**Product**
A six-axis industrial painting robot arm with a hollow wrist, on its own pedestal. We sell it by catalogue to paint-line builders and job shops, who supply the booth and mount their own spray gun.

**Why**
Hand spraying of doors, housings and frames is uneven and exposes people to solvent.

**Performance**
- Load: 15 kg, gun included, centred up to 150 mm beyond the tool face and 70 mm off its axis
- Reach: 2,055 mm, shoulder to wrist centre
- Wrist centre reaches work 1.6 m from the turning axis, from 0.5 to 2.0 m above the floor
- Turn: ±90°; each wrist axis: ±360°
- Speeds: 120, 120 and 125°/s for the main axes; 360°/s for each wrist axis
- Painting: continuous 2 m strokes at up to 2 m/s, with ramps of at least 0.4 s
- Repeatability: ±0.5 mm
- Life of the main axes' drives: 10,000 h of painting

**Fits**
- Tool face: 116 mm across, 90 mm recess 7 mm deep, six M6 threads 11 mm deep and two 4 mm pin holes 7 mm deep, all on a 102 mm circle
- Clear way for hoses through the wrist: at least 50 mm
- Controller outside the booth: 200 V, three-phase
- Clean compressed air: 12 mm tube

**Site and service**
- Solvent vapour, zone 1; 5 to 40 °C
- IEC 60079 and ISO 10218-1
- Pedestal within 650 × 800 mm
- Robot, pedestal and gun: at most 850 kg
- Routine greasing from outside, without opening the robot

**Business**
- 400 a year
- Works cost: at most €25,000, without controller and gun

## Design

The hard case is the arm stretched level. The load then hangs more than two metres from the shoulder, and the arm's own weight counts for far more than the load. The second problem is vapour: every motor, brake and connector can make a spark.

**Where the shoulder stands**

Lower arm and forearm share the reach: 980 mm to the elbow, then 1,070 ahead and 100 up to the wrist centre. That makes 980 + √(1,070² + 100²) = 2,055 mm. The shoulder lies 600 above the robot's foot. With the foot on the floor, work at 2.0 m height could be reached only √(2.055² − 1.4²) = 1.50 m out, short of the 1.6 m asked. A 580 mm pedestal lifts the shoulder to 1,180, and the same height is reached at 1.88 m.

The pedestal is welded from two 25.4 mm plates and four square tubes, 570 × 720 mm overall. Stopping the upright arm with the shoulder's 4,900 N m peak also pushes the shoulder sideways by about 3.1 kN, 1.18 m above the floor. Together that is 4,900 + 3,100 × 1.18 = 8,560 N m. It pulls hardest with the arm over a corner of the pedestal: across the 0.80 m between opposite anchors, a single one then takes 8,560 / 0.80 = 10,700 N, or 10.7 kN, before any help from the weight.

**Keeping vapour away from sparks**

Flameproof motors would be heavy, and the weight would sit out on the arm. I use ordinary servomotors and fill the housings with clean air at about 0.1 bar. The air goes first into the forearm, then flows back through elbow, arm and turret to an exhaust valve at the base. Covers and domes therefore sit on gaskets with closely spaced screws.

Cables have to pass the joints inside this enclosure, so the three main reducers are hollow cycloidal units with a tube of 63 mm bore through each. Folded stays hold the harness on the joint axis, where it only twists. The motor stands beside the axis and drives a centre gear. Paint hoses stay outside, where they can be changed without breaking the enclosure.

**A wrist that folds without pinching hoses**

Two 45° seams would tilt the tool by 90° at most. I set each wrist axis at 60° to the next, so the tool folds back to 120° while no single bend exceeds 60°. The forearm runs below the wrist axis, and the hoses enter straight from behind. Acetal liners leave a 56 mm bore and keep the hoses away from the gears.

Wrist motors could sit at the wrist. Each motor with its gearbox weighs 2.8 kg, and moving three of them 0.65 m outward adds 8.4 × 9.81 × 0.65 = 54 N m at the shoulder. The shoulder cannot spare that, as shown below. They stay in the elbow and drive three tubes down the forearm to three concentric ring gears. Roll is driven directly, bend through one bevel pair and twist through two.

A load at the brief's limit, with the wrist folded, puts about 147 N × 0.39 m = 57 N m on roll and 147 × 0.28 = 41 N m on bend. Twist sees 10 N m. Each 1.27 N m motor, through 20:1 and 78/18 teeth at 85 %, gives 93 N m at roll; bevel losses leave 90 and 87 at bend and twist. The gearboxes limit each shaft to 44 N m at peak.

Each pinion has a sprung second leaf that takes up play in its ring gear. Shims set each bevel mesh to 0.04 mm. Two twist meshes at 45 mm pitch radius then leave about 0.16 mm of play at a gun 90 mm off the axis. The bend mesh, at 60 mm, adds up to 0.27 mm with that gun 0.40 m off the bend axis.

**The shoulder's narrow margin**

I estimate 1,915 N m at the shoulder with the arm level and the load at the tool face. Moving the load 150 mm further adds 22, and 70 mm off the axis at most 10, making 1,947 N m. The smaller reducer, rated 980 N m, is out. The larger is rated 1,960, with 4,900 at peak. A 3.5 kW motor gives 16.7 × 163 × 0.85 = 2,310 N m continuously. A balancer would restore margin, but it adds cost and another mechanism to keep clean of paint, so I leave it out. If the weighed castings use up the margin, they must be lightened or a balancer added.

The margin decides the material. Iron is 2.7 times as heavy as aluminium, and each 10 kg more at the lower arm's middle costs 10 × 9.81 × 0.49 = 48 N m. Every housing beyond the shoulder is therefore cast in A356. At the hand hole the arm is a box about 234 × 105 mm with 10 mm walls, and the 4,900 N m peak bends it to roughly 14 MPa. Steel rings under the output screws spread their load on the aluminium hubs.

The turning axis needs an estimated 700 N m in a ramp, and a 1.2 kW motor gives 1,050. Its reducer bearing also carries the arm's whole tilting moment, so I use the large reducer again. I estimate 600 N m at the elbow; the same 1.2 kW motor through the smaller reducer gives 830, within its 980 rating. The reducers' own bearings carry all three joints.

**Making 400 a year**

The cost limit favours repeated bought units: two reducer sizes, three motor types and one wrist gearbox. At this volume, metal dies for housings this large would not pay, and welded housings would need long sealed seams. I sand-cast the base and turret in iron and the rest in aluminium, with draft on the walls and cores for the rooms, then mill the joints. Flat covers and brackets are laser-cut. Gears are turned, cut and hardened. Only the liner elbows are moulded: four identical shells per robot, 1,600 a year, welded in pairs.

The seals at the elbow and wrist seams run on hardened stainless steel, because an aluminium surface would wear. The elbow's sleeve has 0.09 mm of interference on its neck. Cooling from 20 to 5 °C takes off about 0.04. The other 0.05 must cover the tolerances of neck and sleeve, which are still to be set.

**Building and greasing it**

The turret takes its reducers and motors first, then hangs from four hoist rings while the base is bolted on from below. The lower arm follows through its open hub, then the elbow. The wrist is built on the bench and joined to the forearm before the wrist motors, so each shaft can be turned by hand to find its mesh. The harness is clipped with each joint at mid-range, then the domes and the remaining covers are closed.

Drilled ways and two short hoses bring all six main grease ports to the outside. The wrist has three outside ports of its own.

**Check against the brief**

- Load: met at the wrist drives' ratings; at the shoulder to be tested. I estimate 1,947 of 1,960 N m there, and little more than a kilogram extra at the elbow would spend the margin. Weigh the first castings.
- Reach: met, 2,055 mm. Work zone: met, 1.88 m out at 2.0 m height and more at 0.5 m.
- Turn: met, ±90°; the buffers meet about 2° beyond. Wrist: ±360° by the gearing; how the hoses bear three axes' twist is to be tested.
- Speeds: met for each axis alone. The motors allow 166, 166 and 210°/s at the main axes and 415°/s at the wrist. The wrist axes are coupled: the twist motor must supply the sum of all three, so they cannot all run at 360°/s in the same direction.
- Painting duty: 2 m/s is 51°/s with the tool face 2.25 m from the shoulder, and at most about 105°/s at shoulder and elbow in upright strokes 1.6 m out, within the drives' speed. A ramp adds an estimated 700 N m at the shoulder, making 2,650 of its 4,900 peak. Continuous strokes are to be tested for heat.
- Repeatability: to be tested.
- Drive life: the shoulder's reducer is estimated at 14,000 h, to be tested. The elbow's, at 600 N m and full speed, gives 6,000 × 15/20.8 × (980/600)^(10/3) = 22,000 h; the turning axis's, at 700 of its rated 1,960 N m, is loaded less for its size.
- Tool face: met, 116 mm across, recess 90 × 7 mm, six M6 threads 11 mm deep and two 4 mm holes 7 mm deep on 102 mm. Hose way: met, 56 mm.
- Supply: met, 200 V motors and a 12 mm air inlet; the exhaust valve also needs a 6 mm pilot line.
- IEC 60079: missed as drawn; once mended, to be tested and certified. The two plugs at the base lie outside the air-filled rooms, and are a weak spot. So is the back-up battery, which keeps the encoders live while the air is off. Before release, both cables must enter the air-filled base through zone 1 glands instead, and then no longer unplug outside. Where in the base their cores then join the harness is still to be worked out. The battery must also give way to encoders that count turns without one, at a price and length still to be checked. The model still has both the outside plugs and the battery.
- ISO 10218-1: missed as drawn; once mended, to be assessed. Every motor has a brake, but only the turning axis has hard stops; shoulder and elbow still lack them. Before release, both need buffered stops just past their working range, strong enough for a full-speed blow; what the elbow's weighs must be saved elsewhere on the arm. Where the stops bear on the castings, and how thick the walls must be there, is still to be worked out.
- Temperature: the elbow sleeve's fit holds at 5 °C only if its tolerances stay within that 0.05 mm; the whole robot is to be tested from 5 to 40 °C.
- Pedestal: met, 570 × 720 mm.
- Mass: met by estimate, 540 + 220 + 5 = 765 kg; to be weighed.
- Greasing: met at the main reducers and the wrist, with no sealed cover opened. The three small gearboxes in the elbow have no outside port, so I buy them greased for life.
- Cost: not costed; parts and labour must be priced against the €25,000 before release. Shared drives, sand castings, flat covers and the missing balancer serve it.

design.py (build123d, millimetres) builds the pieces and their assembly, and ends with product, the parts list, where each made piece names the folder of its shop programs. Its other words: bodies: what moves as one, the first standing still; joins: how the copies of a body hold; joints: a tree, each at 0 in the pose drawn; couples: gears, screws, belts and cables; order: each copy with the way it comes from, and how far; show: about six seconds of the product at work; stands: false if it is held, hung or bolted down; mounted: what a wall, door or bench holds; yearly: how many are made in a year; spec: the ratings, loads, sizes and flows of such a product; drives: what moves each axis; tools: tool points with their payload; harnesses: wires and cables with their ends, holds and runs, cut to length. Part 1 of 5:

FILE: design.py
"""Six-axis painting robot with a hollow three-roll wrist, 15 kg at 2055 mm, on its pedestal."""

from bisect import bisect
from collections import namedtuple
from functools import cache
from itertools import accumulate
from math import acos, atan2, copysign, cos, degrees, hypot, pi, radians, sin, tan

from build123d import *


# ---------------------------------------------------------------- axes and pose
PEDESTAL_H = 580
SHOULDER_H = 600  # base face to L
LOWER_ARM_L = 980  # L to U
WRIST_X, WRIST_Z = 1070, 100  # U to the wrist point, where R meets B
OBLIQUE = 60  # R to B, and B to T
BEND_L = 132  # along B, from R to T
FLANGE_L = 130  # along T, from B to the tool face
SWING, LEAN, DROOP = -18, 5, 43  # S from straight ahead, lower arm from upright, forearm below level

# Frames of the links: x ahead, y to the robot's left, z up.
BASE = Pos(0, 0, PEDESTAL_H) * Rot(0, 0, 90)
TURRET = BASE * Rot(0, 0, SWING)
LOWER = TURRET * Pos(0, 0, SHOULDER_H) * Rot(0, LEAN, 0)
UPPER = LOWER * Pos(0, 0, LOWER_ARM_L) * Rot(0, DROOP - LEAN, 0)
# Turns that lay a piece's z along a link's axis.
LEFT, RIGHT, AHEAD, BACK, DOWN = Rot(-90, 0, 0), Rot(90, 0, 0), Rot(0, 90, 0), Rot(0, -90, 0), Rot(180, 0, 0)
# Frames of the wrist: z along the axis toward the tool, x toward the forearm's underside.
FOREARM_X0, FOREARM_X1 = 360, 840
WRIST_POINT = WRIST_X - FOREARM_X1
R_ON_UPPER = Pos(FOREARM_X1, 0, WRIST_Z) * AHEAD
B_ON_R = Pos(0, 0, WRIST_POINT) * Rot(0, OBLIQUE, 0)
T_ON_B = Pos(0, 0, BEND_L) * Rot(0, -OBLIQUE, 0)
ROLL = UPPER * R_ON_UPPER
BEND = ROLL * B_ON_R
TWIST = BEND * T_ON_B

# ---------------------------------------------------------------- standards and fits
PITCH = {3: 0.5, 4: 0.7, 5: 0.8, 6: 1, 8: 1.25, 10: 1.5, 12: 1.75, 16: 2}  # ISO 261 coarse
CLEAR = {3: 3.4, 4: 4.5, 5: 5.5, 6: 6.6, 8: 9, 10: 11, 12: 13.5, 16: 17.5}  # ISO 273 medium
CAP_HEAD = {3: (5.5, 2.5), 4: (7, 3), 5: (8.5, 4), 6: (10, 5), 8: (13, 6), 10: (16, 8), 12: (18, 10), 16: (24, 14)}  # ISO 4762: head, key
BUTTON_HEAD = {5: (9.5, 2.75, 3), 6: (10.5, 3.3, 4)}  # ISO 7380: head, height, key
SLIP, PRESS, LEAD_IN = 0.06, 0.02, 0.5  # a pilot's clearance and a bearing's interference, both on the shaft
BOND, NIP = 0.03, 0.2  # play of a seat that takes retaining compound; gap under a flange whose pilot clamps a bearing
SEAL_LEAD, SEAL_LEAD_ANGLE = 2.6, 30  # depth and angle of the cone that leads an O-ring into its bore
MARK_D, MARK_DEEP = 3, 1.5  # a drilled dot on each side of a joint; the two line up at the axis's zero
EDGE_BREAK, PLATE_CHAMFER = 0.3, 1  # on the castings' machined edges, and on the pedestal's plates
SPOT_FACE_D, SPOT_FACE = 13, 1.5  # the seat of an M6 head on a cast boss
# Of two dowels the second is a diamond pin. Its lands lie across the line to the first, so that their distance may stray by 0.06
DOWEL_PROUD, DIAMOND_LAND, DIAMOND_PLAY, DIAMOND_FLANK = {4: 6, 6: 8}, {4: 0.6, 6: 1}, 0.02, 30
DIAMOND_SHANK, DIAMOND_PRESS = {4: 3, 6: 4}, 0.016  # its thinner shank is pressed in until the head seats
GASKET_T, COVER_T, SHEET_T, SHEET_R = 1.5, 6.35, 3.04, 4  # gaskets are drawn free and tightened to 1.2

# ---------------------------------------------------------------- pedestal and base
PLATE_T, TOP_PLATE, FLOOR_PLATE = 25.4, (570, 720), (570, 690)
LEG, LEG_WALL, LEG_R, LEG_AT = 152.4, 6.35, 12.7, (178, 203)
ANCHOR_AT, ANCHOR_D, VENT_D = (250, 313), 22, 10
BASE_BOX, BASE_H, BASE_WALL, BASE_FLOOR, BASE_CEILING = (330, 486), 214, 10, 12, 202
FLOOR_RING_R, FLOOR_RING_Z = (152, 138), 27  # the ring for the lower cover's screws tapers into the floor, which feeds it
COLLAR_R, COLLAR_H, DECK_Z = 200, 272, 172
COLLAR_BOSS, COLLAR_BOSS_ANGLE, COLLAR_BOSS_Z = (40, 6), -67, 248  # width and height of the boss under the turret's disc
FOOT_AT, FOOT_R, FOOT_H, DATUM_Y = (256, 232), 36, 45, -266  # the right feet have a milled flat by which the base is lined up
SIDE_COVER, SIDE_WINDOW, SIDE_Z = (318, 202), (246, 138), 106
ENTRY_X, ENTRY_PLATE, ENTRY_WINDOW, ENTRY_Z, ENTRY_H = -210, (280, 164), (228, 120), 106, 198
HOOD_W, HOOD_L, HOOD_DROP = 298, 100, 130
TRAY_W, TRAY_L, TRAY_T, TRAY_SUNK = 90, 274, 1.9, 9
EARTH_AT, LUG_T, LOCK_WASHER = (-215, 205), 1, (6.4, 11, 0.7)  # earth screw, its ring terminal and serrated washer
BOARD, BOARD_T, BOARD_CORNER, BOARD_HOLE_AT, BOARD_X, STANDOFF_H = (130, 70), 1.6, 2, (60, 30), 35, 10

# ---------------------------------------------------------------- sculpted bodies
# A row is one section: its chord from (a0, b0) to (a1, b1) in the body's middle plane, its reach c0 and c1 to the
# two sides, how full each half is (2 an ellipse, 6 nearly square), and where its widest line lies.
Row = namedtuple("Row", "a0 b0 a1 b1 c0 c1 n0 n1 mid", defaults=(2.0, 2.0, 0.0))
DRAFT, FLAT_DRAFT = 1.5, 1.2
RIM_W, RIM_H, RIM_LIP, RIM_SCREW_IN, DOME_WALL, DOME_POCKET_D = 28, 14, 22, 13, 6, 18

SHOULDER_RIM_Z, SHOULDER_RIM_SLANT = 660, 45
SHOULDER_RIM = Pos(0, 0, SHOULDER_RIM_Z) * Rot(SHOULDER_RIM_SLANT, 0, 0) * Rot(0, 0, 90)
SHOULDER_RIM_ROW = Row(-321, 0, 217, 0, -261, 261, 3.2, 3.2)
SHOULDER_CROWN = dict(heights=(136, 116), top=(-90, 0), full=2.4)
TURRET_ROWS = [
    Row(-190, 300, 150, 300, -228, 190, 3.0, 3.0),
    Row(-188, 335, 150, 425, -229, 198, 3.0, 3.0),
    Row(-187, 368, 152, 555, -236, 224, 3.0, 3.0),
    Row(-193, 397, 158, 680, -249, 247, 3.1, 3.1),
]
TURRET_WALL, DISC_R, DISC_Z0, DISC_Z1 = 9, 252, 280, 310
SHROUD_R, SHROUD_Y0, SHROUD_Y1 = 200, 138, 195
# Lugs as x, y and z of the face's middle, and z of the foot
TURRET_LUGS = [(-252, -70, 380, 302), (-252, 50, 380, 302), (-262, 62, 560, 520), (-255, 128, 560, 520), (296, -70, 358, 318), (240, 100, 380, 302)]
LUG_W, LUG_TOP, LUG_STRIP, LUG_STRIP_T, LUG_POINTS = 32, 40, (76, 20), 1.9, [(28, 0), (-28, 0)]
# The robot is lifted by four M16 swivel hoist rings, two behind and two ahead of its centre of gravity; the strips cover their threads
HOIST_LUGS, HOIST_THREAD = (0, 3, 4, 5), (16, 22)
# The dog under the turret meets a buffer on a lug of the base 2 degrees past each end of the swing
DOG, DOG_SEAT, DOG_SCREW_Y, DOG_PIN, SWING_STOP_R = (38.1, 88.9, 60), 42, 27, (16, 32), 220
BUFFER_D, BUFFER_L, BUFFER_STUD, BUFFER_AT = 50, 40, (10, 25), (92, SWING_STOP_R, 245)
STOP_LUG, STOP_LUG_Y, STOP_LUG_H, STOPS = (58, 104), 198, 270, Rot(0, 0, -60)

ELBOW_RIM_Y, ELBOW_RIM_SLANT, ELBOW_MID, ELBOW_WALL = -5, 20, 45, 8
ELBOW_RIM = Pos(0, ELBOW_RIM_Y, 0) * Rot(0, 0, -ELBOW_RIM_SLANT) * RIGHT
ELBOW_RIM_ROW = Row(-218, 0, 330, 0, -155, 192, 1.85, 2.5, ELBOW_MID)
ELBOW_CROWN = dict(heights=(220, 74), top=(60, ELBOW_MID), full=3.9)
BOWL_ROWS = [
    Row(-176, 110, 302, -12, -146, 187, 2.25, 2.6, ELBOW_MID),
    Row(-158, 130, 270, 72, -141, 181, 2.5, 2.6, ELBOW_MID),
    Row(-143, 150, 214, 134, -135, 166, 2.6, 2.3, ELBOW_MID),
    Row(-131, 170, 140, 170, -130, 142, 2.5, 1.9, ELBOW_MID),
]
BOWL_ROOM_ROWS = [
    Row(-169, 105, 294, -22, -139, 179, 2.2, 2.6, ELBOW_MID),
    Row(-155, 120, 268, 52, -134, 175, 2.45, 2.6, ELBOW_MID),
    Row(-143, 134, 226, 110, -129, 165, 2.55, 2.4, ELBOW_MID),
    Row(-131, 148, 168, 148, -124, 146, 2.55, 2.1, ELBOW_MID),
]
NOSE_ROWS = [
    Row(90, -90, 90, 110, -112, 150, 2.8, 2.6, ELBOW_MID),
    Row(190, -120, 190, 120, -122, 162, 3.8, 3.2, ELBOW_MID),
    Row(280, -126, 280, 119, -104, 146, 4.8, 3.8, ELBOW_MID),
    Row(FOREARM_X0, -118, FOREARM_X0, 112, -85, 126, 6.0, 4.2, ELBOW_MID),
]
NECK_D, NECK_Y, BULKHEAD_T = 250, 170, 18
WINDOW, WINDOW_Z = (196, 118), 23
HOSE_BOSSES, DRAIN_BOSSES = [(0, 62, 196), (265, 40, 176)], [(305, -62, -104), (302, 43, -108)]
NECK_BOSSES = [(8, 143, -139), (-91, 120, -114)]  # the first is the grease inlet of U

FLANGE_T, FOREARM_WALL, FOREARM_ROOT_T = 16, 7, 28
FOREARM_END_T, CHEEK_END_T, CHEEK_Z = 56, 22, 62  # the end wall is thinner above the pinions' bearings
ROOT_ROW = NOSE_ROWS[-1]._replace(b0=-NOSE_ROWS[-1].b1)
FOREARM_ROWS = [
    Row(FOREARM_X0, -104, FOREARM_X0, 104, -83, 118, 5.5, 4.5, 40),
    Row(450, -92, 450, 92, -63, 108, 5.5, 4.5, 40),
    Row(545, -85, 545, 85, -45, 103, 6.0, 5.0, 42),
    Row(640, -84, 640, 84, -39, 105, 6.5, 5.0, 50),
    Row(735, -86, 735, 86, -39, 111, 6.5, 4.5, 68),
    Row(FOREARM_X1 - FLANGE_T, -107, FOREARM_X1 - FLANGE_T, 107, -39, 128, 4.5, 3.0, WRIST_Z),
]
FLANGE_ROW = Row(FOREARM_X1, -110, FOREARM_X1, 110, -40, 210, 4.5, 2.0, WRIST_Z)
TROUGH_R, TROUGH_X, PAD_Z = 40, 660, 116  # the hoses' way into the wrist
FOREARM_PAD, PAD_SCREWS_X = (84, 34), (510, 560)
SPOT_D, SPOTS = 50, [(412, -70), (565, -40), (740, -37)]  # round recesses in the underside: x, and z of the floor
SPARE_SCREWS = [(640, -64, 97.5), (703, -64, 100.5)]  # they plug the holes for a second bracket

WRIST_BASE_L, GEAR_BOX, GEAR_BOX_L = 120, (138, 132), 70
WRIST_BASE_ROWS = [
    Row(0, -110, 0, 110, -140, 110, 4.5, 2.0),
    Row(62, -107, 62, 107, -122, 107, 2.9, 2.0),
    Row(WRIST_BASE_L, -103, WRIST_BASE_L, 103, -103, 103),
]
ROLL_TUBE_R, ROLL_WALL, ROLL_BEND_R, ROLL_COLLAR_R, ROLL_MOUTH_R = 98, 8, 150, 102, 100.5
BEND_ROWS = [
    Row(-62, 62, 22, -84, -84, 84),
    Row(-67, 69, 56, -52, -79, 79),
    Row(-68, 79, 73, 0, -73, 73),
    Row(-67, 91, 71, 54, -69, 69),
    Row(-67, 104, 67, 104, -67, 67),
]

# Lower arm: its back and front edge as (x, z), and layers (y, inset, lower hub's radius, upper hub's radius).
ARM_BACK = [(-172, 240), (-165, 400), (-166, 560), (-158, 710), (-127, 850)]
ARM_FRONT = [(116, 235), (78, 400), (68, 550), (79, 690), (108, 830)]
ARM_Y0, ARM_PARTING, ARM_Y1, ARM_WALL = 200, 226, 305, 10
ARM_LAYERS = [
    [(ARM_Y0, 22, 198, 126), (202.5, 12, 208, 136), (208, 5, 215, 143), (216, 1.4, 218.6, 146.6), (ARM_PARTING, 0, 220, 148)],
    [(ARM_PARTING, 0, 220, 148), (250, 2.4, 219, 139), (274, 5, 217, 129), (291, 10, 212, 120), (301, 17, 205, 112), (ARM_Y1, 27, 195, 105)],
]
ARM_ROOM_LAYERS = [(ARM_Y0 + ARM_WALL, 23, 197, 118), (224, 11, 209, 128), (250, 12, 210, 126), (279, 16, 207, 115), (ARM_Y1 - ARM_WALL, 29, 193, 98)]
ARM_EYES = [(-204, 315), (-184, 738), (128, 314), (110, 741)]  # lifting and bracket bosses
EYE_THREAD = (10, 17)  # the two front bosses take M10 eyebolts, 230 kg each, and are plugged in service
HUB_RIBS = [(-212, 35), (-178, 146)]
EYE_SECTIONS = [(0, 16, 15), (-24, 34, 19), (-52, 85, 24)]  # depth, half height, half width
HAND_HOLE_AT, PLATE_AT, RATING_PLATE, RATING_PLATE_T = (-45, 503), (-52, 748), (78, 112), 0.91
ARM_LUGS = [(-8, 286, 52, 84, 174), (36, 770, 44, 58, 182)]  # x, z, width, height, y
ARM_CLIPS_AT = [(-70, 330), (-100, 735)]
RING_Y0, RING_Y1, RING_D, RING_SCREW_R, RING_SLIP, ELBOW_HUB_D = 175, 186, 312, 136, 0.15, 285
Lid = namedtuple("Lid", "d opening screws")
HAND_LID, ELBOW_LID, HUB_LID = Lid(176, 140, 12), Lid(202, 166, 8), Lid(272, 236, 12)
ELBOW_LID_Y, HUB_LID_Y, HAND_LID_Y, FLOOR_LID_Z = 314, 326, 197, 12
HAND_LID_BLEND = 14

# ---------------------------------------------------------------- main drives
# A joint's frame: the reducer's case lies on z = 0, z points to the output, x to the motor.
Reducer = namedtuple("Reducer", "d spigot_d spigot flange nose_d nose out_d out case_m case_r case_n out_m out_r ratio teeth vent_r")
BIG = Reducer(347, 280, 22, 40, 284, 66, 240, 80, 16, 158, 8, 16, 95, 34.86, 112, 62)  # hollow cycloidal, size 200C
SMALL = Reducer(250, 199, 16, 26, 210, 46, 180, 57, 10, 116.5, 9, 12, 71, 36.75, 84, 80)  # size 100C; only the case holes that take a screw are drawn
MODULE, PINION_TEETH, GEAR_W, BACKLASH = 2, 24, 18, 0.12
TUBE_D, TUBE_BORE, TUBE_HEAD_D = 70, 63, 76
TUBE_CONE, TUBE_SEAL_LEAD = (65.5, 6), 1  # lead-ins for the seal's lip and for its case, DIN 3760
CENTRE_BEARING, TUBE_SEAL = (80, 100, 10), (TUBE_D, 90, 10)
MOTOR_SEAL = (110, 2, 0.8)  # O-ring under a motor's flange: bore, cord, half the depth of its recess
GEAR_AT, FLOOR_AT, SEAL_AT, MOTOR_AT = 8, 30, 51, 66  # depths behind the reducer's spigot
POST_H = 80
CLAMP_RINGS, CLAMP_RING_T = {BIG: (160, 224), SMALL: (120, 162)}, 7.94  # bore and outside; they spread the output screws' load on the lower arm
S_ON_TURRET = Pos(0, 0, DISC_Z0) * Rot(0, 0, 215) * DOWN
L_ON_TURRET = Pos(0, 140, SHOULDER_H) * Rot(0, 15, 0) * LEFT
U_MOTOR_ANGLE, U_MOTOR_CLOCK = 43, 74  # so turned, the motor's screws stay clear of the tube seal's seat
U_ON_UPPER = Pos(0, 184, 0) * Rot(0, -U_MOTOR_ANGLE, 0) * LEFT
HUB_WALL, ELBOW_HUB_WALL, MOTOR_PAD, MOTOR_PAD_R = 28, 18, (132, 132), 23
Motor = namedtuple("Motor", "square corner_d pilot_d pilot screw_m screw_r stator brake encoder shaft_d shaft")
MAIN_MOTOR = Motor(130, 165, 110, 6, 8, 72.5, 105, 45, 35, 24, 50)
SHOULDER_MOTOR = MAIN_MOTOR._replace(stator=155)
WRIST_MOTOR = Motor(60, 81, 50, 3, 5, 35, 68, 34, 24, 14, 30)

# Grease enters each gear case through a drilled way, and leaves through the reducer's output: at U by a drilled way,
# at S and L by a hose. All six plugs lie outside the purged rooms. A port's z points out of its housing.
PORT_M, PORT_THREAD, PORT_WALL, PORT_BOSS_R, GREASE_WAY_D = 10, 14, 22, 14, 8
S_INLET, S_INLET_L = Pos(0, 160, 335) * Rot(15, 0, 0) * LEFT, 45
L_INLET, L_INLET_L = Pos(218, 96, 565) * AHEAD, 59
U_INLET, U_INLET_L = Pos(*NECK_BOSSES[0]) * DOWN, 50
S_OUTLET = Pos(168, 150, 110) * AHEAD
L_OUTLET = Rot(0, 40, 0) * Pos(219, 264, 0) * AHEAD
U_OUTLET = Pos(142, 248, LOWER_ARM_L) * AHEAD
U_OUTLET_L = U_OUTLET.position.X - SMALL.vent_r
GREASE_ELBOW_H, GREASE_ELBOW_L, GREASE_ELBOW_STUD, GREASE_EXTENSION_L = 16, 24, 8, 60

# A stay is a folded sheet that holds the harness on a joint's axis, so that it only twists there.
# Its frame lies on the axis at its foot, y along the axis. strip: x of its two edges; screws: x of those in its foot;
# clips: size, x and y of the bundle, and turn. The first clip lies on the axis.
Stay = namedtuple("Stay", "at strip screws clips")
STAY_FOOT, STAY_SCREW_Z, STAY_EAR = 28, 18, (9, 26)
SWING_STAY = Stay(Pos(0, 0, DECK_Z) * LEFT, (-42, -76), (-51, -67), [(22, 0, 88, -90)])
SHOULDER_STAY = Stay(
    L_ON_TURRET * Pos(0, 0, -BIG.spigot - MOTOR_AT) * Rot(0, 0, -105) * LEFT, (-46, -136), (-62, -104),
    [(18, 0, 192, -90), (20, -75, 192, 90), (22, -122, L_ON_TURRET.position.Y - BIG.spigot - MOTOR_AT, 180)],  # the last lies on the S axis
)
ELBOW_STAY = Stay(U_ON_UPPER * Pos(0, 0, -SMALL.spigot - MOTOR_AT) * Rot(0, 0, 68) * LEFT, (46, 100), (58, 84), [(18, 0, 200, 90), (15, 75, 165, 90)])

# ---------------------------------------------------------------- wrist drives
RING_TEETH, WRIST_PINION_TEETH, RING_W, PLANETARY_RATIO = 78, 18, 16, 20
WRIST_BACKLASH, BEVEL_BACKLASH, TOOTH_LEAD = 0.04, 0.02, 1.2  # off each gear's teeth; the lead-in of teeth that are slid into mesh
SHAFT_R = MODULE * (RING_TEETH + WRIST_PINION_TEETH) / 2
SHAFT_ANGLE = {"roll": 0, "bend": 40, "twist": -40}
RING_Z = {"roll": 38, "bend": 20, "twist": 2}
MOTOR_PLATE, MOTOR_PLATE_T, PLANETARY_L, PLANETARY_SHAFT = (190, 112), 9.53, 82, 30
HUB_L, HUB_SPIGOT, SHAFT_TUBE_D, SHAFT_TUBE_WALL, SHAFT_FLOAT = 30, 8, 25.4, 1.6, 0.5
# Involute splines JIS D 2001, 16 x 30 x 0.5; the hob cuts their root deeper
SPLINE_D, SPLINE_MODULE, SPLINE_TEETH, SPLINE_ANGLE, SPLINE_SHIFT, SPLINE_PLAY, SPLINE_L = 16, 0.5, 30, 20, 0.8, 0.02, 16
TAIL_Z, TAIL_NECK_D, PINION_BODY_D, STUB_D = -85, 14, 26, 14
PINION_BEARING, PINION_BEARINGS_Z, PINION_SEAT_D = (20, 47, 14), (-44, -14), 20.01  # two opposed NJ 204 on a k5 seat
PINION_SEAL, PINION_SEAL_Z = (17, 35, 7), -47  # its lip faces the purge air
CIRCLIP_D, CIRCLIP_T, CIRCLIP_W = 19, 1.2, 2.6  # DIN 471, 20
PINION_W, LEAF_W, LEAF_HUB_L, LEAF_PLAY = 12.5, 3.5, 4.7, 0.05
SPRINGS, SPRING_T, SPRING_PIN_D, SPRING_PIN_R, SPRING_PIN_ANGLE = 6, 0.76, 4, 11, 20
BEVEL_MODULE, BEVEL_ADDENDUM, BEVEL_DEDENDUM = 3, 2.4, 3  # stub teeth
Bevel = namedtuple("Bevel", "teeth face")
BEND_BEVEL, TWIST_BEVEL = Bevel(40, 11), Bevel(30, 10)
WRIST_BORE, END_WASHER, SHIM_T = 65, (5.3, 25, 1.5), 1
LINER_BORE, LINER_WALL, LINER_BEND_R, LINER_LEG, LINER_FLARE = 56, 3, 38, 36, 1.5
X_CORD, LINER_GROOVE, LINER_SEAL_IN = 2.62, (60.4, 3.15), 5  # X-rings in the bore: floor and width of their grooves, which lie so far from each end
LINER_LAND_D, LINER_LAND_L, LINER_LEAD = WRIST_BORE - 0.2, 5, 1.8  # the lands bear in the bore while 0.22 of an X-ring's 0.32 of squeeze is left
LINER_STEP = (1.2, 1.5)  # width and height of the shear joint between an elbow's shells
MAIN_BEARING, BEND_BEARING, TWIST_BEARING, IDLER_BEARING = (150, 176, 13), (110, 126, 8), (80, 96, 8), (100, 116, 8)
ROLL_BEARING_Z, BEND_BEARING_Z = 105, 83
BEND_SLEEVE_BEARINGS_Z, TWIST_SLEEVE_BEARINGS_Z, IDLER_BEARINGS_Z, FLANGE_BEARINGS_Z = (58, 122), (36, 180), (46, 78), (86, 94)
ROLL_END_Z, ROLL_SEAM_Z, ROLL_FACE_Z, BEND_END_Z, BEND_SEAM_Z, NOSE_Z = 54 + NIP, 142, 98, 86, 109, 104
SEAL_LAND_D, FLANGE_NECK_D, FLANGE_PILOT_D, FLANGE_PILOT_Z, FLANGE_SCREW_Z = 164, 105, 90, 99, 115
WRIST_TRACK, ELBOW_TRACK, TRACK_PRESS = (160, SEAL_LAND_D, 11), (NECK_D, 253, 12), 0.09  # hard sleeves on which the joints' X-rings run
TOOL_FLANGE_D, TOOL_SCREW_R = 116, 51  # tool face: six M6 11 deep, two 4 H7 7 deep, spigots 7 deep

# ---------------------------------------------------------------- spray gun
GUN_PLATE_D, GUN_PLATE_T, GUN_EAR_X = 124, 12.7, 104
GUN_POST, GUN_ARM_L, GUN_ARM_T, GUN_ARM_TILT = (31.75, 25.4, 50), 250, 12.7, 4
GUN_TILT = 45
REGULATOR_X, REGULATOR_H, REGULATOR_FOOT, REGULATOR_W, REGULATOR_Y = 482, 146, 96, 96, -30


# ================================================================ sculpted bodies
def section(row, draft=DRAFT, roof=0.0):
    """A row's outline. Both halves lean in from the widest line by draft, or fall from their crests by roof."""
    centre = Vector((row.a0 + row.a1) / 2, (row.b0 + row.b1) / 2, row.mid)
    chord = Vector(row.a1 - row.a0, row.b1 - row.b0)
    half, along, edges = chord.length / 2, chord.normalized(), []
    for high, power in ((row.c0 - row.mid, row.n0), (row.c1 - row.mid, row.n1)):
        lean = tan(radians(draft)) * abs(high)
        turns = [k * pi / 200 for k in range(201)]
        rise = [sin(t) ** (2 / power) if 0 < k < 200 else 0 for k, t in enumerate(turns)]
        fine = [complex((half - lean * r) * copysign(abs(cos(t)) ** (2 / power), cos(t)), high * r) for t, r in zip(turns, rise)]
        fine = [p - 1j * copysign(tan(radians(roof)) * p.real * r, high) for p, r in zip(fine, rise)]
        run = [0, *accumulate(abs(b - a) for a, b in zip(fine, fine[1:]))]
        spots = [(bisect(run, s := run[-1] * k / 14) - 1, s) for k in range(1, 14)]
        flat = [fine[0], *(fine[i] + (fine[i + 1] - fine[i]) * (s - run[i]) / (run[i + 1] - run[i]) for i, s in spots), fine[-1]]
        ways = [(along * -lean + Vector(0, 0, way * high)).normalized() * (run[-1] / 14) for way in (1, -1)]
        points = [centre + along * p.real + Vector(0, 0, p.imag) for p in flat]
        edges.append(Edge.make_spline(points, ways, parameters=list(range(15)), scale=False))
    return Wire(edges)


def body(rows, at=Plane.XY, draft=DRAFT, roof=0.0):
    """A smooth solid through rows whose middle plane is at."""
    return Solid.make_loft([at * section(row, draft, roof) for row in rows])


def inset(row, by):
    """The row made smaller all round."""
    length = hypot(row.a1 - row.a0, row.b1 - row.b0)
    da, db = (row.a1 - row.a0) * by / length, (row.b1 - row.b0) * by / length
    return row._replace(a0=row.a0 + da, b0=row.b0 + db, a1=row.a1 - da, b1=row.b1 - db, c0=row.c0 + by, c1=row.c1 - by)


RIM_PLANE = Plane((0, 0, 0), (1, 0, 0), (0, 1, 0))  # a rim's rows lie in this plane, b pointing into the housing


def rim_row(row, by, z):
    return inset(row, by)._replace(b0=-z, b1=-z)


def rim_slab(row, z0, z1, by0=0.0, by1=0.0):
    """The rim's outline as a solid between two heights."""
    return body([rim_row(row, by0, z0), rim_row(row, by1, z1)], RIM_PLANE)


def under_rim(row, by, rim, at):
    """The row at which a housing's wall meets the underside of its rim."""
    row = inset(row, by)
    a, b = (at.to_local_coords((rim * Pos(x, 0, -RIM_LIP)).position) for x in (row.a0, row.a1))
    return row._replace(a0=a.X, b0=a.Y, a1=b.X, b1=b.Y)


def rim_line(row, by=0.0):
    """A dome's rim, or a line that runs by inside it, on z = 0."""
    return RIM_PLANE * section(inset(row, by))


def rim_points(row, per_half):
    """Screw places at even steps round a rim."""
    line = rim_line(row, RIM_SCREW_IN)
    return [(round(p.X, 1), round(p.Y, 1)) for p in (line @ ((k + 0.5) / per_half / 2) for k in range(2 * per_half))]


def crown_rows(row, by, z, heights, top, full):
    """Rows that close a dome from its foot, by inside the rim at height z, to a crown that slopes between two heights."""
    foot, rows = inset(row, by), []
    for size in (1, 0.98, 0.945, 0.895, 0.83, 0.74, 0.62, 0.48, 0.33, 0.18, 0.04):
        rise = ((1 - (0.985 * size) ** full) ** (1 / full) - (low := (1 - 0.985**full) ** (1 / full))) / (1 - low)
        a0, a1 = (top[0] + (a - top[0]) * size for a in (foot.a0, foot.a1))
        c0, c1, mid = (top[1] + (c - top[1]) * size for c in (foot.c0, foot.c1, foot.mid))
        b0, b1 = (-z - rise * (heights[0] + (heights[1] - heights[0]) * (a - row.a0) / (row.a1 - row.a0) - z) for a in (a0, a1))
        rows.append(Row(a0, b0, a1, b1, c0, c1, row.n1 + (row.n0 - row.n1) * size, row.n1, mid))
    return rows


def arm_outline(y, by, low_r, top_r):
    """The lower arm's side view on one layer: two hubs joined by its back and front edges."""
    on = lambda r, angle, z=0: Vector(r * cos(radians(angle)), y, z + r * sin(radians(angle)))
    way = lambda angle: Vector(-sin(radians(angle)), 0, cos(radians(angle)))
    front = [on(low_r, 28), *(Vector(x - by, y, z) for x, z in ARM_FRONT), on(top_r, -14, LOWER_ARM_L)]
    back = [on(top_r, 194, LOWER_ARM_L), *(Vector(x + by, y, z) for x, z in ARM_BACK[::-1]), on(low_r, 158)]
    return Wire([
        Edge.make_three_point_arc(back[-1], on(low_r, 270), front[0]),
        Edge.make_spline(front, [way(28), way(-14)], parameters=[90, *(z for _, z in ARM_FRONT), LOWER_ARM_L - 35], scale=False),
        Edge.make_three_point_arc(front[-1], on(top_r, 90, LOWER_ARM_L), back[0]),
        Edge.make_spline(back, [way(194), way(158)], parameters=[35 - LOWER_ARM_L, *(-z for _, z in ARM_BACK[::-1]), -75], scale=False),
    ])


# ================================================================ machined features
# A cut runs along z of its frame from the face where the tool enters (top) to where it ends (bottom).
# rough is the cored diameter of a bore, or the diameter that is cleared round a spigot; lead is the depth of a seal's lead-in.
Cut = namedtuple("Cut", "kind at points d top bottom rough lead", defaults=(0, 0))
HERE, CENTRE = Location(), [(0, 0)]


def polar(r, *angles):
    return [(r * cos(radians(a)), r * sin(radians(a))) for a in angles]


def circle_of(n, r, start=0.5):
    """n places round a circle, the first so many steps from x."""
    return polar(r, *(360 * (k + start) / n for k in range(n)))


def corners(x, y):
    return [(x, y), (-x, y), (-x, -y), (x, -y)]


def frame_of(size, edge, nx, ny):
    """Places round a rectangle, edge inside it."""
    x, y = size[0] / 2 - edge, size[1] / 2 - edge
    half = [(-x + 2 * x * k / nx, -y) for k in range(nx)] + [(x, -y + 2 * y * k / ny) for k in range(ny)]
    return half + [(-u, -v) for u, v in half]


def counterbored(at, points, m, top, seat, bottom):
    return [Cut("sink", at, points, CAP_HEAD[m][0] + 1, top, seat), Cut("drill", at, points, CLEAR[m], seat, bottom)]


def spot_faced_tap(at):
    return [Cut("sink", at, CENTRE, SPOT_FACE_D, 0, -SPOT_FACE), Cut("tap", at, CENTRE, 6, -SPOT_FACE, -SPOT_FACE - 12)]


def dowel_seats(at, points, d, top, bottom, kind="ream"):
    """The holes that pairs of a round and a diamond pin are pressed into."""
    past_shank = copysign(0.5, bottom - top) if kind == "ream" else 0
    return [Cut(kind, at, points[::2], d, top, bottom), Cut(kind, at, points[1::2], DIAMOND_SHANK[d], top, bottom + past_shank)]


def home_mark(at):
    return Cut("mark", at, CENTRE, MARK_D, 1, -MARK_DEEP)


def grease_way(port, length):
    return [Cut("tap", port, CENTRE, PORT_M, 0, -PORT_THREAD), Cut("drill", port, CENTRE, GREASE_WAY_D, 0, -length)]


def hose_port(port):
    """A thread through the wall, for a plug outside and a hose's elbow inside."""
    return Cut("tap through", port, CENTRE, PORT_M, 0, -PORT_WALL)


def lead_in(cut):
    """Depth of the cone at a seat's mouth, and its angle to the axis."""
    return (cut.lead, SEAL_LEAD_ANGLE) if cut.lead else (LEAD_IN, 45)


def reaming_stock(d):
    return 0.2 if d <= 13 else 0.5


def cut_section(cut):
    """Half the section of what a cut takes away, as (radius, depth)."""
    r, depth, point = cut.d / 2, abs(cut.top - cut.bottom), 1 / tan(radians(59))
    if cut.kind in ("tap", "ream"):
        core, more = (r - PITCH[cut.d] / 2, 2.5 * PITCH[cut.d]) if cut.kind == "tap" else (r - reaming_stock(cut.d) / 2, 1)
        return [(0, -0.5), (r, -0.5), (r, depth), (core, depth), (core, depth + more), (0, depth + more + core * point)]
    if cut.kind == "mark":
        return [(0, -0.5), (r, -0.5), (r, depth), (0, depth + r * point)]
    if cut.kind == "seat":
        lead, angle = lead_in(cut)
        mouth = r + lead * tan(radians(angle))
        return [(0, -0.5), (mouth, -0.5), (mouth, 0), (r, lead), (r, depth), (0, depth)]
    if cut.kind == "spigot":
        return [(r - LEAD_IN, 0), (cut.rough / 2, 0), (cut.rough / 2, depth), (r, depth), (r, LEAD_IN)]
    if cut.kind == "shoulder":
        return [(r, 0), (cut.rough / 2, 0), (cut.rough / 2, depth), (r, depth)]
    past = 0.5 if cut.kind in ("drill", "tap through", "ream through") else 0
    return [(0, -0.5), (r, -0.5), (r, depth + past), (0, depth + past)]


def machine(cuts):
    """Takes the cuts out of the part that is being built."""
    tools = []
    for cut in cuts:
        way = copysign(1, cut.bottom - cut.top)
        half = Face(Wire.make_polygon([(r, 0, cut.top + way * depth) for r, depth in cut_section(cut)]))
        tool = Solid.revolve(half, 360, Axis.Z)
        tools += [cut.at * Pos(*p) * Rot(0, 0, 17) * tool for p in cut.points]
    add(tools, mode=Mode.SUBTRACT)


def drum(at, r, z0, z1, r1=None):
    """A cylinder or cone along z of a frame, of radius r at z0."""
    place = Plane(at * Pos(0, 0, z0) * (HERE if z1 > z0 else DOWN))
    return Solid.make_cylinder(r, abs(z1 - z0), place) if r1 is None else Solid.make_cone(r, r1, abs(z1 - z0), place)


def block(at, size, r, z0, z1, draft=0.0):
    """A block with round corners along z of a frame, which narrows by draft toward z1."""
    less = abs(z1 - z0) * tan(radians(draft))
    ends = []
    for z, by in ((z0, 0), (z1, less)):
        with BuildSketch() as outline:
            RectangleRounded(size[0] - 2 * by, size[1] - 2 * by, r - by)
        ends.append(Pos(0, 0, z) * outline.face())
    return at * (Solid.make_loft([end.outer_wire() for end in ends], True) if draft else Solid.extrude(ends[0], (0, 0, z1 - z0)))


def gable(at, ridge):
    """What lies over a roof that gives a flat face its draft; x of the frame is the pull."""
    eaves = ridge - 500 * tan(radians(FLAT_DRAFT))
    return at * Solid.extrude(Face(Wire.make_polygon([(x, -600, z) for x, z in ((-500, eaves), (0, ridge), (500, eaves), (500, 200), (-500, 200))])), (0, 1200, 0))


# A turned section: its outside and its bore as (diameter, z) with z rising; grooves in the bore and necks outside as (diameter, z0, z1).
Turned = namedtuple("Turned", "outside inside grooves necks", defaults=((), (), ()))


def steps(z, *sizes):
    """Corners of a stepped line that starts at z; each size is (diameter, z at which it ends)."""
    starts = [z, *(end for _, end in sizes)]
    return [p for start, (d, end) in zip(starts, sizes) for p in ((d, start), (d, end))]


def chamfered(line, side):
    """A turned line as (radius, z), with a lead-in on each square outer corner; side is 1 outside and -1 in a bore."""
    points = [complex(d / 2, z) for d, z in line]
    points, out = [points[0] - 2 * side, *points, points[-1] - 2 * side], []
    for a, b, c in zip(points, points[1:], points[2:]):
        u, v, size = (b - a) / abs(b - a), (c - b) / abs(c - b), min(LEAD_IN, abs(b - a) / 3, abs(c - b) / 3)
        out += [b - u * size, b + v * size] if side * (v / u).imag > 0.99 else [b]
    return [(p.real, p.imag) for p in out]


def turn(shape):
    """Adds a turned body to the part that is being built."""
    outside = chamfered(shape.outside, 1)
    inside = chamfered(shape.inside, -1) if shape.inside else [(0, outside[0][1]), (0, outside[-1][1])]
    with BuildSketch(Plane.XZ) as half:
        Polygon(*outside, *inside[::-1], align=None)
        for reliefs, side in ((shape.grooves, Align.MAX), (shape.necks, Align.MIN)):
            for d, z0, z1 in reliefs:
                with Locations((d / 2, z0)):
                    Rectangle(d / 2, z1 - z0, align=(side, Align.MIN), mode=Mode.SUBTRACT)
    revolve(half.sketch, Axis.Z)


def half_tooth(module, teeth, r, backlash, angle=20):
    """Half the angle that an involute tooth fills at radius r."""
    involute = lambda a: tan(a) - a
    base = module * teeth / 2 * cos(radians(angle))
    return (pi * module / 2 - backlash) / (module * teeth) + involute(radians(angle)) - involute(acos(min(base / r, 1)))


def cut_teeth(teeth, z0, z1, backlash=BACKLASH):
    """Cuts spur teeth into the part that is being built; one stands on x."""
    pitch_r = MODULE * teeth / 2
    root, tip = pitch_r - 1.25 * MODULE, pitch_r + MODULE + 0.1
    low = max(root, pitch_r * cos(radians(20)))
    flank = [(r, pi / teeth - half_tooth(MODULE, teeth, r, backlash)) for r in (low, 0.6 * low + 0.4 * tip, tip)]
    at = lambda r, a: (r * cos(pi / teeth + a), r * sin(pi / teeth + a))
    with BuildSketch(Plane.XY.offset(z0)) as gap:
        with BuildLine():
            for side in (1, -1):
                ThreePointArc(*(at(r, side * a) for r, a in flank))
                if low > root:
                    Line(at(root, side * flank[0][1]), at(low, side * flank[0][1]))
            Line(at(root, flank[0][1]), at(root, -flank[0][1]))
            Polyline(at(tip, flank[2][1]), at(tip + 1, 0), at(tip, -flank[2][1]))
        make_face()
    tool = Solid.extrude(gap.sketch.face(), (0, 0, z1 - z0))
    add([Rot(0, 0, 360 * k / teeth) * tool for k in range(teeth)], mode=Mode.SUBTRACT)


def tip_d(teeth):
    return MODULE * (teeth + 2)


SPLINE_TIP_D = SPLINE_D - 0.2 * SPLINE_MODULE


def spline_outline(hub):
    """Corners of a splined hub's bore, or of its shaft; a tooth of the shaft stands on x."""
    thinner = SPLINE_PLAY * (not hub) - 2 * SPLINE_SHIFT * SPLINE_MODULE * tan(radians(SPLINE_ANGLE))
    radii = [SPLINE_D / 2 - SPLINE_MODULE, SPLINE_D / 2]
    if not hub:
        radii.insert(0, SPLINE_MODULE * (SPLINE_TEETH / 2 + SPLINE_SHIFT - 1.25))
    flank = [(r, degrees(half_tooth(SPLINE_MODULE, SPLINE_TEETH, r, thinner, SPLINE_ANGLE))) for r in radii]
    tooth = [(r, -angle) for r, angle in flank] + flank[::-1]
    return [polar(r, 360 * k / SPLINE_TEETH + angle)[0] for k in range(SPLINE_TEETH) for r, angle in tooth]


def cut_spline(z0, z1, hub=False):
    with BuildSketch(Plane.XY.offset(z0)) as waste:
        if not hub:
            Circle(SPLINE_D / 2 + 0.2)
        Polygon(*spline_outline(hub), align=None, mode=Mode.ADD if hub else Mode.SUBTRACT)
    extrude(waste.sketch, z1 - z0, mode=Mode.SUBTRACT)


CONE = radians(90 - OBLIQUE / 2)  # pitch cone of each bevel gear; its apex is where the two axes meet


def cone_length(bevel):
    return BEVEL_MODULE * bevel.teeth / 2 / sin(CONE)


def bevel_point(bevel, height, toe=False):
    """(diameter, distance from the apex) of a point that stands so high over the pitch cone, at the heel or the toe."""
    length = cone_length(bevel)
    k = 1 - bevel.face / length if toe else 1
    return 2 * k * (length * sin(CONE) + height * cos(CONE)), k * (length * cos(CONE) - height * sin(CONE))


def bevel_face(bevel, bore):
    """The blank's line from the heel's tip over the toe to the bore."""
    foot = bevel_point(bevel, -1.25 * BEVEL_DEDENDUM, toe=True)
    return [bevel_point(bevel, BEVEL_ADDENDUM), bevel_point(bevel, BEVEL_ADDENDUM, toe=True), foot, (bore, foot[1])]


def bevel_flank(bevel, height):
    """A point of the flank at the heel, for a gap that lies on x."""
    d, z = bevel_point(bevel, height)
    teeth = bevel.teeth / cos(CONE)
    angle = (pi / teeth - half_tooth(BEVEL_MODULE, teeth, BEVEL_MODULE * teeth / 2 + height, BEVEL_BACKLASH)) / cos(CONE)
    return Vector(d / 2 * cos(angle), d / 2 * sin(angle), z)


def cut_bevel_teeth(bevel, apex, start):
    """Cuts straight bevel teeth; the first gap lies so many pitches from x."""
    left = [bevel_flank(bevel, h) for h in (-BEVEL_DEDENDUM, 0, BEVEL_ADDENDUM + 0.4)]
    ends = []
    for k in (0.72, 1.1):
        a, b = [p * k for p in left], [Vector(p.X, -p.Y, p.Z) * k for p in left]
        ends.append(Wire([Edge.make_three_point_arc(*a), Edge.make_line(a[2], b[2]), Edge.make_three_point_arc(*b[::-1]), Edge.make_line(b[0], a[0])]))
    gap = Solid.make_loft(ends, True)
    add([apex * Rot(0, 0, 360 * (k + start) / bevel.teeth) * gap for k in range(bevel.teeth)], mode=Mode.SUBTRACT)


KEYS = {24: (8, 7, 4, 3.3)}  # DIN 6885 by shaft: width, height, depth in the shaft and in the hub


def cut_keyway(bore, z0, z1):
    width, _, _, depth = KEYS[bore]
    add(Solid.make_box(bore / 2 + depth, width, z1 - z0, Plane((0, -width / 2, z0))), mode=Mode.SUBTRACT)


def key_place(shaft, z):
    return Pos(shaft / 2 - KEYS[shaft][2], 0, z) * AHEAD


@cache
def make_key(shaft, length):
    with BuildPart() as key:
        with BuildSketch():
            SlotOverall(length, KEYS[shaft][0])
        extrude(amount=KEYS[shaft][1])
    return key.part


def make_plate(size, t, holes=(), window=None, r=8):
    """A flat piece: round if size is a diameter, else with round corners; holes are (diameter, places)."""
    with BuildPart() as plate:
        with BuildSketch():
            for outline, mode in ((size, Mode.ADD), (window, Mode.SUBTRACT)):
                if isinstance(outline, tuple):
                    RectangleRounded(*outline, r, mode=mode)
                elif outline:
                    Circle(outline / 2, mode=mode)
            for d, points in holes:
                with Locations(*points):
                    Circle(d / 2, mode=Mode.SUBTRACT)
        extrude(amount=t)
    return plate.part


def make_folded(width, legs, length, holes=(), leg_holes=()):
    """Sheet on z = 0, length along x, with a leg folded up at -y and, if two are given, at +y."""
    y = width / 2
    with BuildPart() as sheet:
        with BuildSketch(Plane.YZ):
            for by, mode in ((0, Mode.ADD), (SHEET_T, Mode.SUBTRACT)):
                far = y - by if len(legs) == 2 else 2 * y
                with Locations((by - y, by)):
                    RectangleRounded(far + y - by, 2 * legs[0], SHEET_R + SHEET_T - by, align=Align.MIN, mode=mode)
            Rectangle(width, 2 * legs[0], mode=Mode.INTERSECT)
        extrude(amount=length / 2, both=True)
        machine([Cut("drill", HERE, points, d, SHEET_T, 0) for d, points in holes] + [Cut("drill", RIGHT, points, d, y, y - SHEET_T) for d, points in leg_holes])
    return sheet.part


# ================================================================ the seat that each main drive has in its housing
def motor_x(reducer):
    return MODULE * (reducer.teeth + PINION_TEETH) / 2


def motor_place(reducer, clock=0):
    return Pos(motor_x(reducer), 0, -reducer.spigot - MOTOR_AT) * Rot(0, 0, clock)


def case_seal(reducer):
    """The O-ring in the groove of a reducer's spigot: bore, cord and place."""
    return reducer.spigot_d - 5, 3, -9


def drive_bosses(at, reducer, clock=0):
    """Gear case, bearing hub and motor pad on the inside of a housing."""
    back = at * Pos(0, 0, -reducer.spigot)
    return [
        drum(back, tip_d(reducer.teeth) / 2 + 16, 0, -FLOOR_AT - 12),
        drum(back, 60, -FLOOR_AT, -SEAL_AT - 7),
        drum(back * Pos(motor_x(reducer), 0), 37, -4, -FLOOR_AT - 14),
        block(at * motor_place(reducer, clock), MOTOR_PAD, MOTOR_PAD_R, 0, 27),
    ]


def drive_cuts(at, reducer, clock=0):
    back, motor = at * Pos(0, 0, -reducer.spigot), at * motor_place(reducer, clock)
    pocket_d, bearing_at = tip_d(reducer.teeth) + 10, FLOOR_AT + CENTRE_BEARING[2]
    return [
        Cut("seat", at, CENTRE, reducer.spigot_d, 0, -reducer.spigot - 1, reducer.spigot_d - 8, SEAL_LEAD),
        Cut("bore", back, CENTRE, pocket_d, -1, -FLOOR_AT, 68),
        Cut("seat", back, CENTRE, CENTRE_BEARING[1], -FLOOR_AT, -bearing_at, 68),
        Cut("seat", back, CENTRE, TUBE_SEAL[1], -bearing_at, -SEAL_AT, 68, TUBE_SEAL_LEAD),
        Cut("bore", back, CENTRE, TUBE_HEAD_D, -SEAL_AT, -MOTOR_AT - 4, 68),
        Cut("tap", at, circle_of(reducer.case_n, reducer.case_r), reducer.case_m, 0, -25),
        Cut("bore", motor, CENTRE, tip_d(PINION_TEETH) + 6, 0, MOTOR_AT - 4),
        Cut("bore", motor, CENTRE, MOTOR_SEAL[0] + 2.7 * MOTOR_SEAL[1], 0, 2 * MOTOR_SEAL[2], tip_d(PINION_TEETH) + 6),
        Cut("seat", motor, CENTRE, MAIN_MOTOR.pilot_d, 2 * MOTOR_SEAL[2], MAIN_MOTOR.pilot + 1, tip_d(PINION_TEETH) + 6),
        Cut("tap", motor, circle_of(4, MAIN_MOTOR.screw_r), MAIN_MOTOR.screw_m, 0, 16),
    ]


def output_cuts(at, reducer, wall, pilot=4):
    """Pilot, cable way, bolt circle and grease outlet of the link that a reducer's output carries; z = 0 is the output's face."""
    vent = [(reducer.vent_r, 0)]
    return [
        Cut("seat", at, CENTRE, reducer.out_d, -pilot, 0, 76),
        Cut("bore", at, CENTRE, 84, 0, wall + 4, 76),
        Cut("drill", at, circle_of(9, reducer.out_r), CLEAR[reducer.out_m], 0, wall),
        Cut("tap through", at, vent, PORT_M, 0, wall + 4) if reducer is BIG else Cut("sink", at, vent, GREASE_WAY_D, 0, wall - 7),
    ]


def make_clamp_ring(reducer):
    bore, outside = CLAMP_RINGS[reducer]
    return make_plate(outside, CLAMP_RING_T, [(CLEAR[reducer.out_m], circle_of(9, reducer.out_r))], bore)


def lid_points(lid):
    return circle_of(lid.screws, (lid.d + lid.opening) / 4)


# ================================================================ stays of the harness
CLIP_T, CLIP_W, WELD_NUT, WELD_NUT_H = 2, 15, (10, 10), 5


def clip_centre(d):
    return Pos(0, d / 2 + 9, d / 2 + CLIP_T)


def stay_place(stay):
    """The sheet's own frame in the stay's."""
    d, _, reach, _ = stay.clips[0]
    return Pos(0, (reach + STAY_EAR[1] / 2) / 2, clip_centre(d).position.Z)


def stay_clips(stay):
    """Size and place of each clip, in the stay's frame."""
    return [(d, Pos(x, y, stay_place(stay).position.Z) * DOWN * Rot(0, 0, angle) * Pos(0, -clip_centre(d).position.Y)) for d, x, y, angle in stay.clips]


def stay_taps(stay):
    return Cut("tap", stay.at * LEFT, [(x, -stay_place(stay).position.Z - STAY_SCREW_Z) for x in stay.screws], 6, 0, -12)


def stay_bosses(stay):
    taps = stay_taps(stay)
    return [drum(taps.at * Pos(*p), 10, 0, FLOOR_AT + 6 - MOTOR_AT, 12) for p in taps.points]


def stay_sheet(stay):
    """Width, leg, length and holes of the folded sheet, before it is cut back from the axis."""
    middle = stay_place(stay).position.Y
    holes = [(at.position.X, at.position.Y - middle) for _, at in stay_clips(stay)]
    return 2 * middle, (STAY_FOOT,), 2 * abs(stay.strip[1]), [(CLEAR[6], holes)], [(CLEAR[6], [(x, STAY_SCREW_Z) for x in stay.screws])]


def stay_waste(stay):
    """Only an ear for the clip comes near the twisting bundle."""
    side, top, size = copysign(1, stay.strip[0]), stay_place(stay).position.Y, 400
    corners_at = (side * STAY_EAR[0], top + 20), (stay.strip[0], top - STAY_EAR[1])
    return [block(Pos(x - side * size / 2, y - size / 2), (size, size), 12, -1, STAY_FOOT + 1) for x, y in corners_at]


def make_stay(stay):
    with BuildPart() as sheet:
        add(make_folded(*stay_sheet(stay)))
        add(stay_waste(stay), mode=Mode.SUBTRACT)
    return sheet.part


# ================================================================ pedestal
FOOT_POINTS = corners(*FOOT_AT)
TOP_PLATE_CUTS = [Cut("tap through", Rot(0, 0, 90), FOOT_POINTS, 16, PLATE_T, 0)]
FLOOR_PLATE_CUTS = [Cut("drill", HERE, corners(*ANCHOR_AT), ANCHOR_D, PLATE_T, 0), Cut("drill", HERE, corners(*LEG_AT), VENT_D, PLATE_T, 0)]
LEG_L = PEDESTAL_H - 2 * PLATE_T


def make_top_plate():
    with BuildPart() as plate:
        add(make_plate(TOP_PLATE, PLATE_T, r=5))
        chamfer(plate.edges().filter_by(Plane.XY), PLATE_CHAMFER)
        machine(TOP_PLATE_CUTS)
    return plate.part


def make_floor_plate():
    with BuildPart() as plate:
        add(make_plate(FLOOR_PLATE, PLATE_T, r=5))
        chamfer(plate.edges().filter_by(Plane.XY), PLATE_CHAMFER)
        machine(FLOOR_PLATE_CUTS)
        chamfer(plate.edges().filter_by(GeomType.CIRCLE).group_by(SortBy.RADIUS)[-1], LEAD_IN)
    return plate.part

def make_leg():
    with BuildPart() as leg:
        with BuildSketch():
            RectangleRounded(LEG, LEG, LEG_R)
            RectangleRounded(LEG - 2 * LEG_WALL, LEG - 2 * LEG_WALL, LEG_R - LEG_WALL, mode=Mode.SUBTRACT)
        extrude(amount=LEG_L)
    return leg.part


# ================================================================ base
SIDES = [Pos(0, -BASE_BOX[1] / 2, SIDE_Z) * RIGHT, Pos(0, BASE_BOX[1] / 2, SIDE_Z) * LEFT]
ENTRY = Pos(ENTRY_X, 0, ENTRY_Z) * Rot(0, 0, -90) * RIGHT
S_OUTPUT = Pos(0, 0, DISC_Z0 - BIG.out) * DOWN
SIDE_POINTS, ENTRY_POINTS = frame_of(SIDE_COVER, 11, 6, 3), frame_of(ENTRY_PLATE, 12, 3, 3)
TRAY_POINTS = [(x * (TRAY_L / 2 - 6), 0) for x in (1, -1)]
HOOD_POINTS = [(ENTRY_X + 12, y) for y in (124, -124)]
BUFFERS = [STOPS * Pos(BUFFER_AT[0], side * BUFFER_AT[1], BUFFER_AT[2]) * Rot(0, DRAFT, 0) * BACK for side in (1, -1)]
COLLAR_FACE = Rot(0, 0, COLLAR_BOSS_ANGLE) * Pos(COLLAR_R + COLLAR_BOSS[1], 0, COLLAR_BOSS_Z) * Rot(0, -DRAFT, 0) * AHEAD
DATUM_FACE, DATUM = Pos(0, DATUM_Y, FOOT_H / 2) * RIGHT, (2 * (FOOT_AT[0] + FOOT_R), FOOT_H + 20)
BASE_JIG_CUTS = [
    hose_port(S_OUTLET),
    *(Cut("tap", at, CENTRE, BUFFER_STUD[0], 0, -BUFFER_STUD[1] - 3) for at in BUFFERS),
    home_mark(Pos(DISC_R + 3, 0, STOP_LUG_H)),
]
BASE_CUTS = [
    Cut("bore", HERE, CENTRE, HUB_LID.d + 4, 0, FLOOR_LID_Z, HUB_LID.opening),
    Cut("tap", HERE, lid_points(HUB_LID), 5, FLOOR_LID_Z, FLOOR_LID_Z + 9.5),
    Cut("drill", HERE, FOOT_POINTS, 18, 0, FOOT_H + 2),
    stay_taps(SWING_STAY),
    Cut("bore", S_OUTPUT, CENTRE, BIG.nose_d + 8, -14, -10, 76),
    *output_cuts(S_OUTPUT, BIG, HUB_WALL, 10),
    Cut("sink", HERE, FOOT_POINTS, 36, FOOT_H + 2, FOOT_H),
    Cut("sink", HERE, [EARTH_AT], 18, FOOT_H + 2, FOOT_H),
    Cut("tap", HERE, [EARTH_AT], 6, FOOT_H, FOOT_H - 12),
    Cut("tap", HERE, HOOD_POINTS, 6, ENTRY_H, ENTRY_H - 13),
    *(Cut("tap", side, SIDE_POINTS, 6, 0, -11) for side in SIDES),
    Cut("tap", SIDES[0], TRAY_POINTS, 4, -TRAY_SUNK, -TRAY_SUNK - 10),
    Cut("tap", ENTRY, ENTRY_POINTS, 6, 0, -11),
    *spot_faced_tap(COLLAR_FACE),
]
TRAY_POCKET = (TRAY_L + 4, TRAY_W + 22)


def base_outside():
    with BuildPart() as base:
        add(block(HERE, (BASE_BOX[0] + 12, BASE_BOX[1] + 16), 14, 0, BASE_H, DRAFT))
        add(drum(HERE, COLLAR_R + 3, 0, COLLAR_H, COLLAR_R - 4))
        add(block(Pos(ENTRY_X + 42, 0), (100, ENTRY_PLATE[0] + 12), 12, 0, ENTRY_H, DRAFT))
        for x, y in FOOT_POINTS:
            toward = Pos(x, y) * Rot(0, 0, degrees(atan2(0.7 * y, x)))
            add(block(toward * Pos(-65, 0), (130 + 2 * FOOT_R, 2 * FOOT_R), FOOT_R - 8, 0, FOOT_H + 2, 3))
        lug_x = BUFFER_AT[0] + STOP_LUG[0] / 2 - BUFFER_AT[2] * tan(radians(DRAFT))
        add([block(STOPS * Pos(lug_x, side * STOP_LUG_Y), STOP_LUG, 12, 0, STOP_LUG_H, DRAFT) for side in (1, -1)])
        with BuildSketch(Plane(COLLAR_FACE)):
            r, drop = COLLAR_BOSS[0] / 2, COLLAR_BOSS_Z - BASE_H + 4
            Circle(r)
            Polygon((0, -r), (drop, -r - 2), (drop, r + 2), (0, r), align=None)
        extrude(amount=-COLLAR_BOSS[1] - 10)
        add(drum(HERE, COLLAR_R - 14, COLLAR_H, BASE_H, COLLAR_R - 17), mode=Mode.SUBTRACT)
    return base.part


def base_room():
    with BuildPart() as room:
        add(block(HERE, (BASE_BOX[0] + 4 - 2 * BASE_WALL, BASE_BOX[1] - 50), 20, BASE_FLOOR, BASE_CEILING))
        add(drum(HERE, COLLAR_R + 2 - BASE_WALL, BASE_FLOOR, BASE_CEILING, COLLAR_R - BASE_WALL - 2))
        add(drum(HERE, 112, DECK_Z, BASE_CEILING, 178), mode=Mode.SUBTRACT)
        add([drum(HERE, FLOOR_RING_R[0], BASE_FLOOR, FLOOR_RING_Z, FLOOR_RING_R[1]), drum(S_OUTLET, PORT_BOSS_R, 0, -PORT_WALL)], mode=Mode.SUBTRACT)
        add(drum(HERE, HUB_LID.opening / 2, -10, 32))
        add([block(side, SIDE_WINDOW, 20, -40, 20) for side in SIDES] + [block(ENTRY, ENTRY_WINDOW, 20, -80, 20)])
    return room.part


def make_base():
    with BuildPart() as base:
        add(base_outside())
        add(base_room(), mode=Mode.SUBTRACT)
        add([block(side, (BASE_BOX[0] + 16, 300), 25, 0, 15) for side in SIDES], mode=Mode.SUBTRACT)
        add(block(ENTRY, (ENTRY_PLATE[0] + 20, 300), 25, 0, 15), mode=Mode.SUBTRACT)
        add([block(SIDES[0], TRAY_POCKET, 10, 0, -TRAY_SUNK), block(DATUM_FACE, DATUM, 5, 0, 15)], mode=Mode.SUBTRACT)
        machine(BASE_CUTS + BASE_JIG_CUTS)
    return base.part


SIGNAL_AT, SIGNAL_HOLE_D, SIGNAL_SCREWS = (-78, 5), 42, corners(22, 22)  # the encoders' round socket
POWER_AT, POWER_HOLE, POWER_SCREWS = (-8, 0), (35, 112), corners(16, 65)  # the motors' rectangular socket, size 24B
COVER_EARTH_AT = (-72, -38)
INLET_AT, VALVE_AT, VALVE_PORT_D, VALVE_SCREW_X = (40, -32), (76, 14), 20, 22
SOCKET_POINTS = [(x + u, y + v) for (x, y), points in ((SIGNAL_AT, SIGNAL_SCREWS), (POWER_AT, POWER_SCREWS)) for u, v in points]
VALVE_POINTS = [(VALVE_AT[0] + x, VALVE_AT[1]) for x in (VALVE_SCREW_X, -VALVE_SCREW_X)]
ENTRY_HOLES = [(CLEAR[6], ENTRY_POINTS), (SIGNAL_HOLE_D, [SIGNAL_AT]), (VALVE_PORT_D, [VALVE_AT])]
ENTRY_CUTS = [Cut("tap through", HERE, points, m, COVER_T, 0) for m, points in ((4, SOCKET_POINTS), (5, VALVE_POINTS), (6, [COVER_EARTH_AT]), (16, [INLET_AT]))]
HOOD_X = ENTRY_X + 22 - HOOD_L / 2
HOOD_HOLES = [(CLEAR[6], [(x - HOOD_X, y) for x, y in HOOD_POINTS])]
HOOD_NOTCH = (40, 170)  # clears the collar
BOARD_POINTS = [(BOARD_X + x, y) for x, y in corners(*BOARD_HOLE_AT)]
BATTERY_CLIP_AT = (-75, -20)
TRAY_HOLES = [(CLEAR[4], TRAY_POINTS), (CLEAR[3], BOARD_POINTS), (CLEAR[6], [BATTERY_CLIP_AT])]


def make_side_cover():
    return make_plate(SIDE_COVER, COVER_T, [(CLEAR[6], SIDE_POINTS)])


def make_side_gasket():
    return make_plate(SIDE_COVER, GASKET_T, [(CLEAR[6], SIDE_POINTS)], SIDE_WINDOW)


def entry_blank():
    with BuildPart() as plate:
        add(make_plate(ENTRY_PLATE, COVER_T, ENTRY_HOLES))
        add(block(Pos(*POWER_AT), POWER_HOLE, 3, 0, COVER_T), mode=Mode.SUBTRACT)
    return plate.part


def make_entry_cover():
    with BuildPart() as plate:
        add(entry_blank())
        machine(ENTRY_CUTS)
    return plate.part


def make_entry_gasket():
    return make_plate(ENTRY_PLATE, GASKET_T, [(CLEAR[6], ENTRY_POINTS)], ENTRY_WINDOW)


def make_entry_hood():
    with BuildPart() as hood:
        add(make_folded(HOOD_W, (HOOD_DROP, HOOD_DROP), HOOD_L, HOOD_HOLES))
        add(block(Pos(HOOD_L / 2, 0), HOOD_NOTCH, 8, -1, SHEET_T + 1), mode=Mode.SUBTRACT)
    return hood.part


def make_terminal_tray():
    return make_plate((TRAY_L, TRAY_W), TRAY_T, TRAY_HOLES)
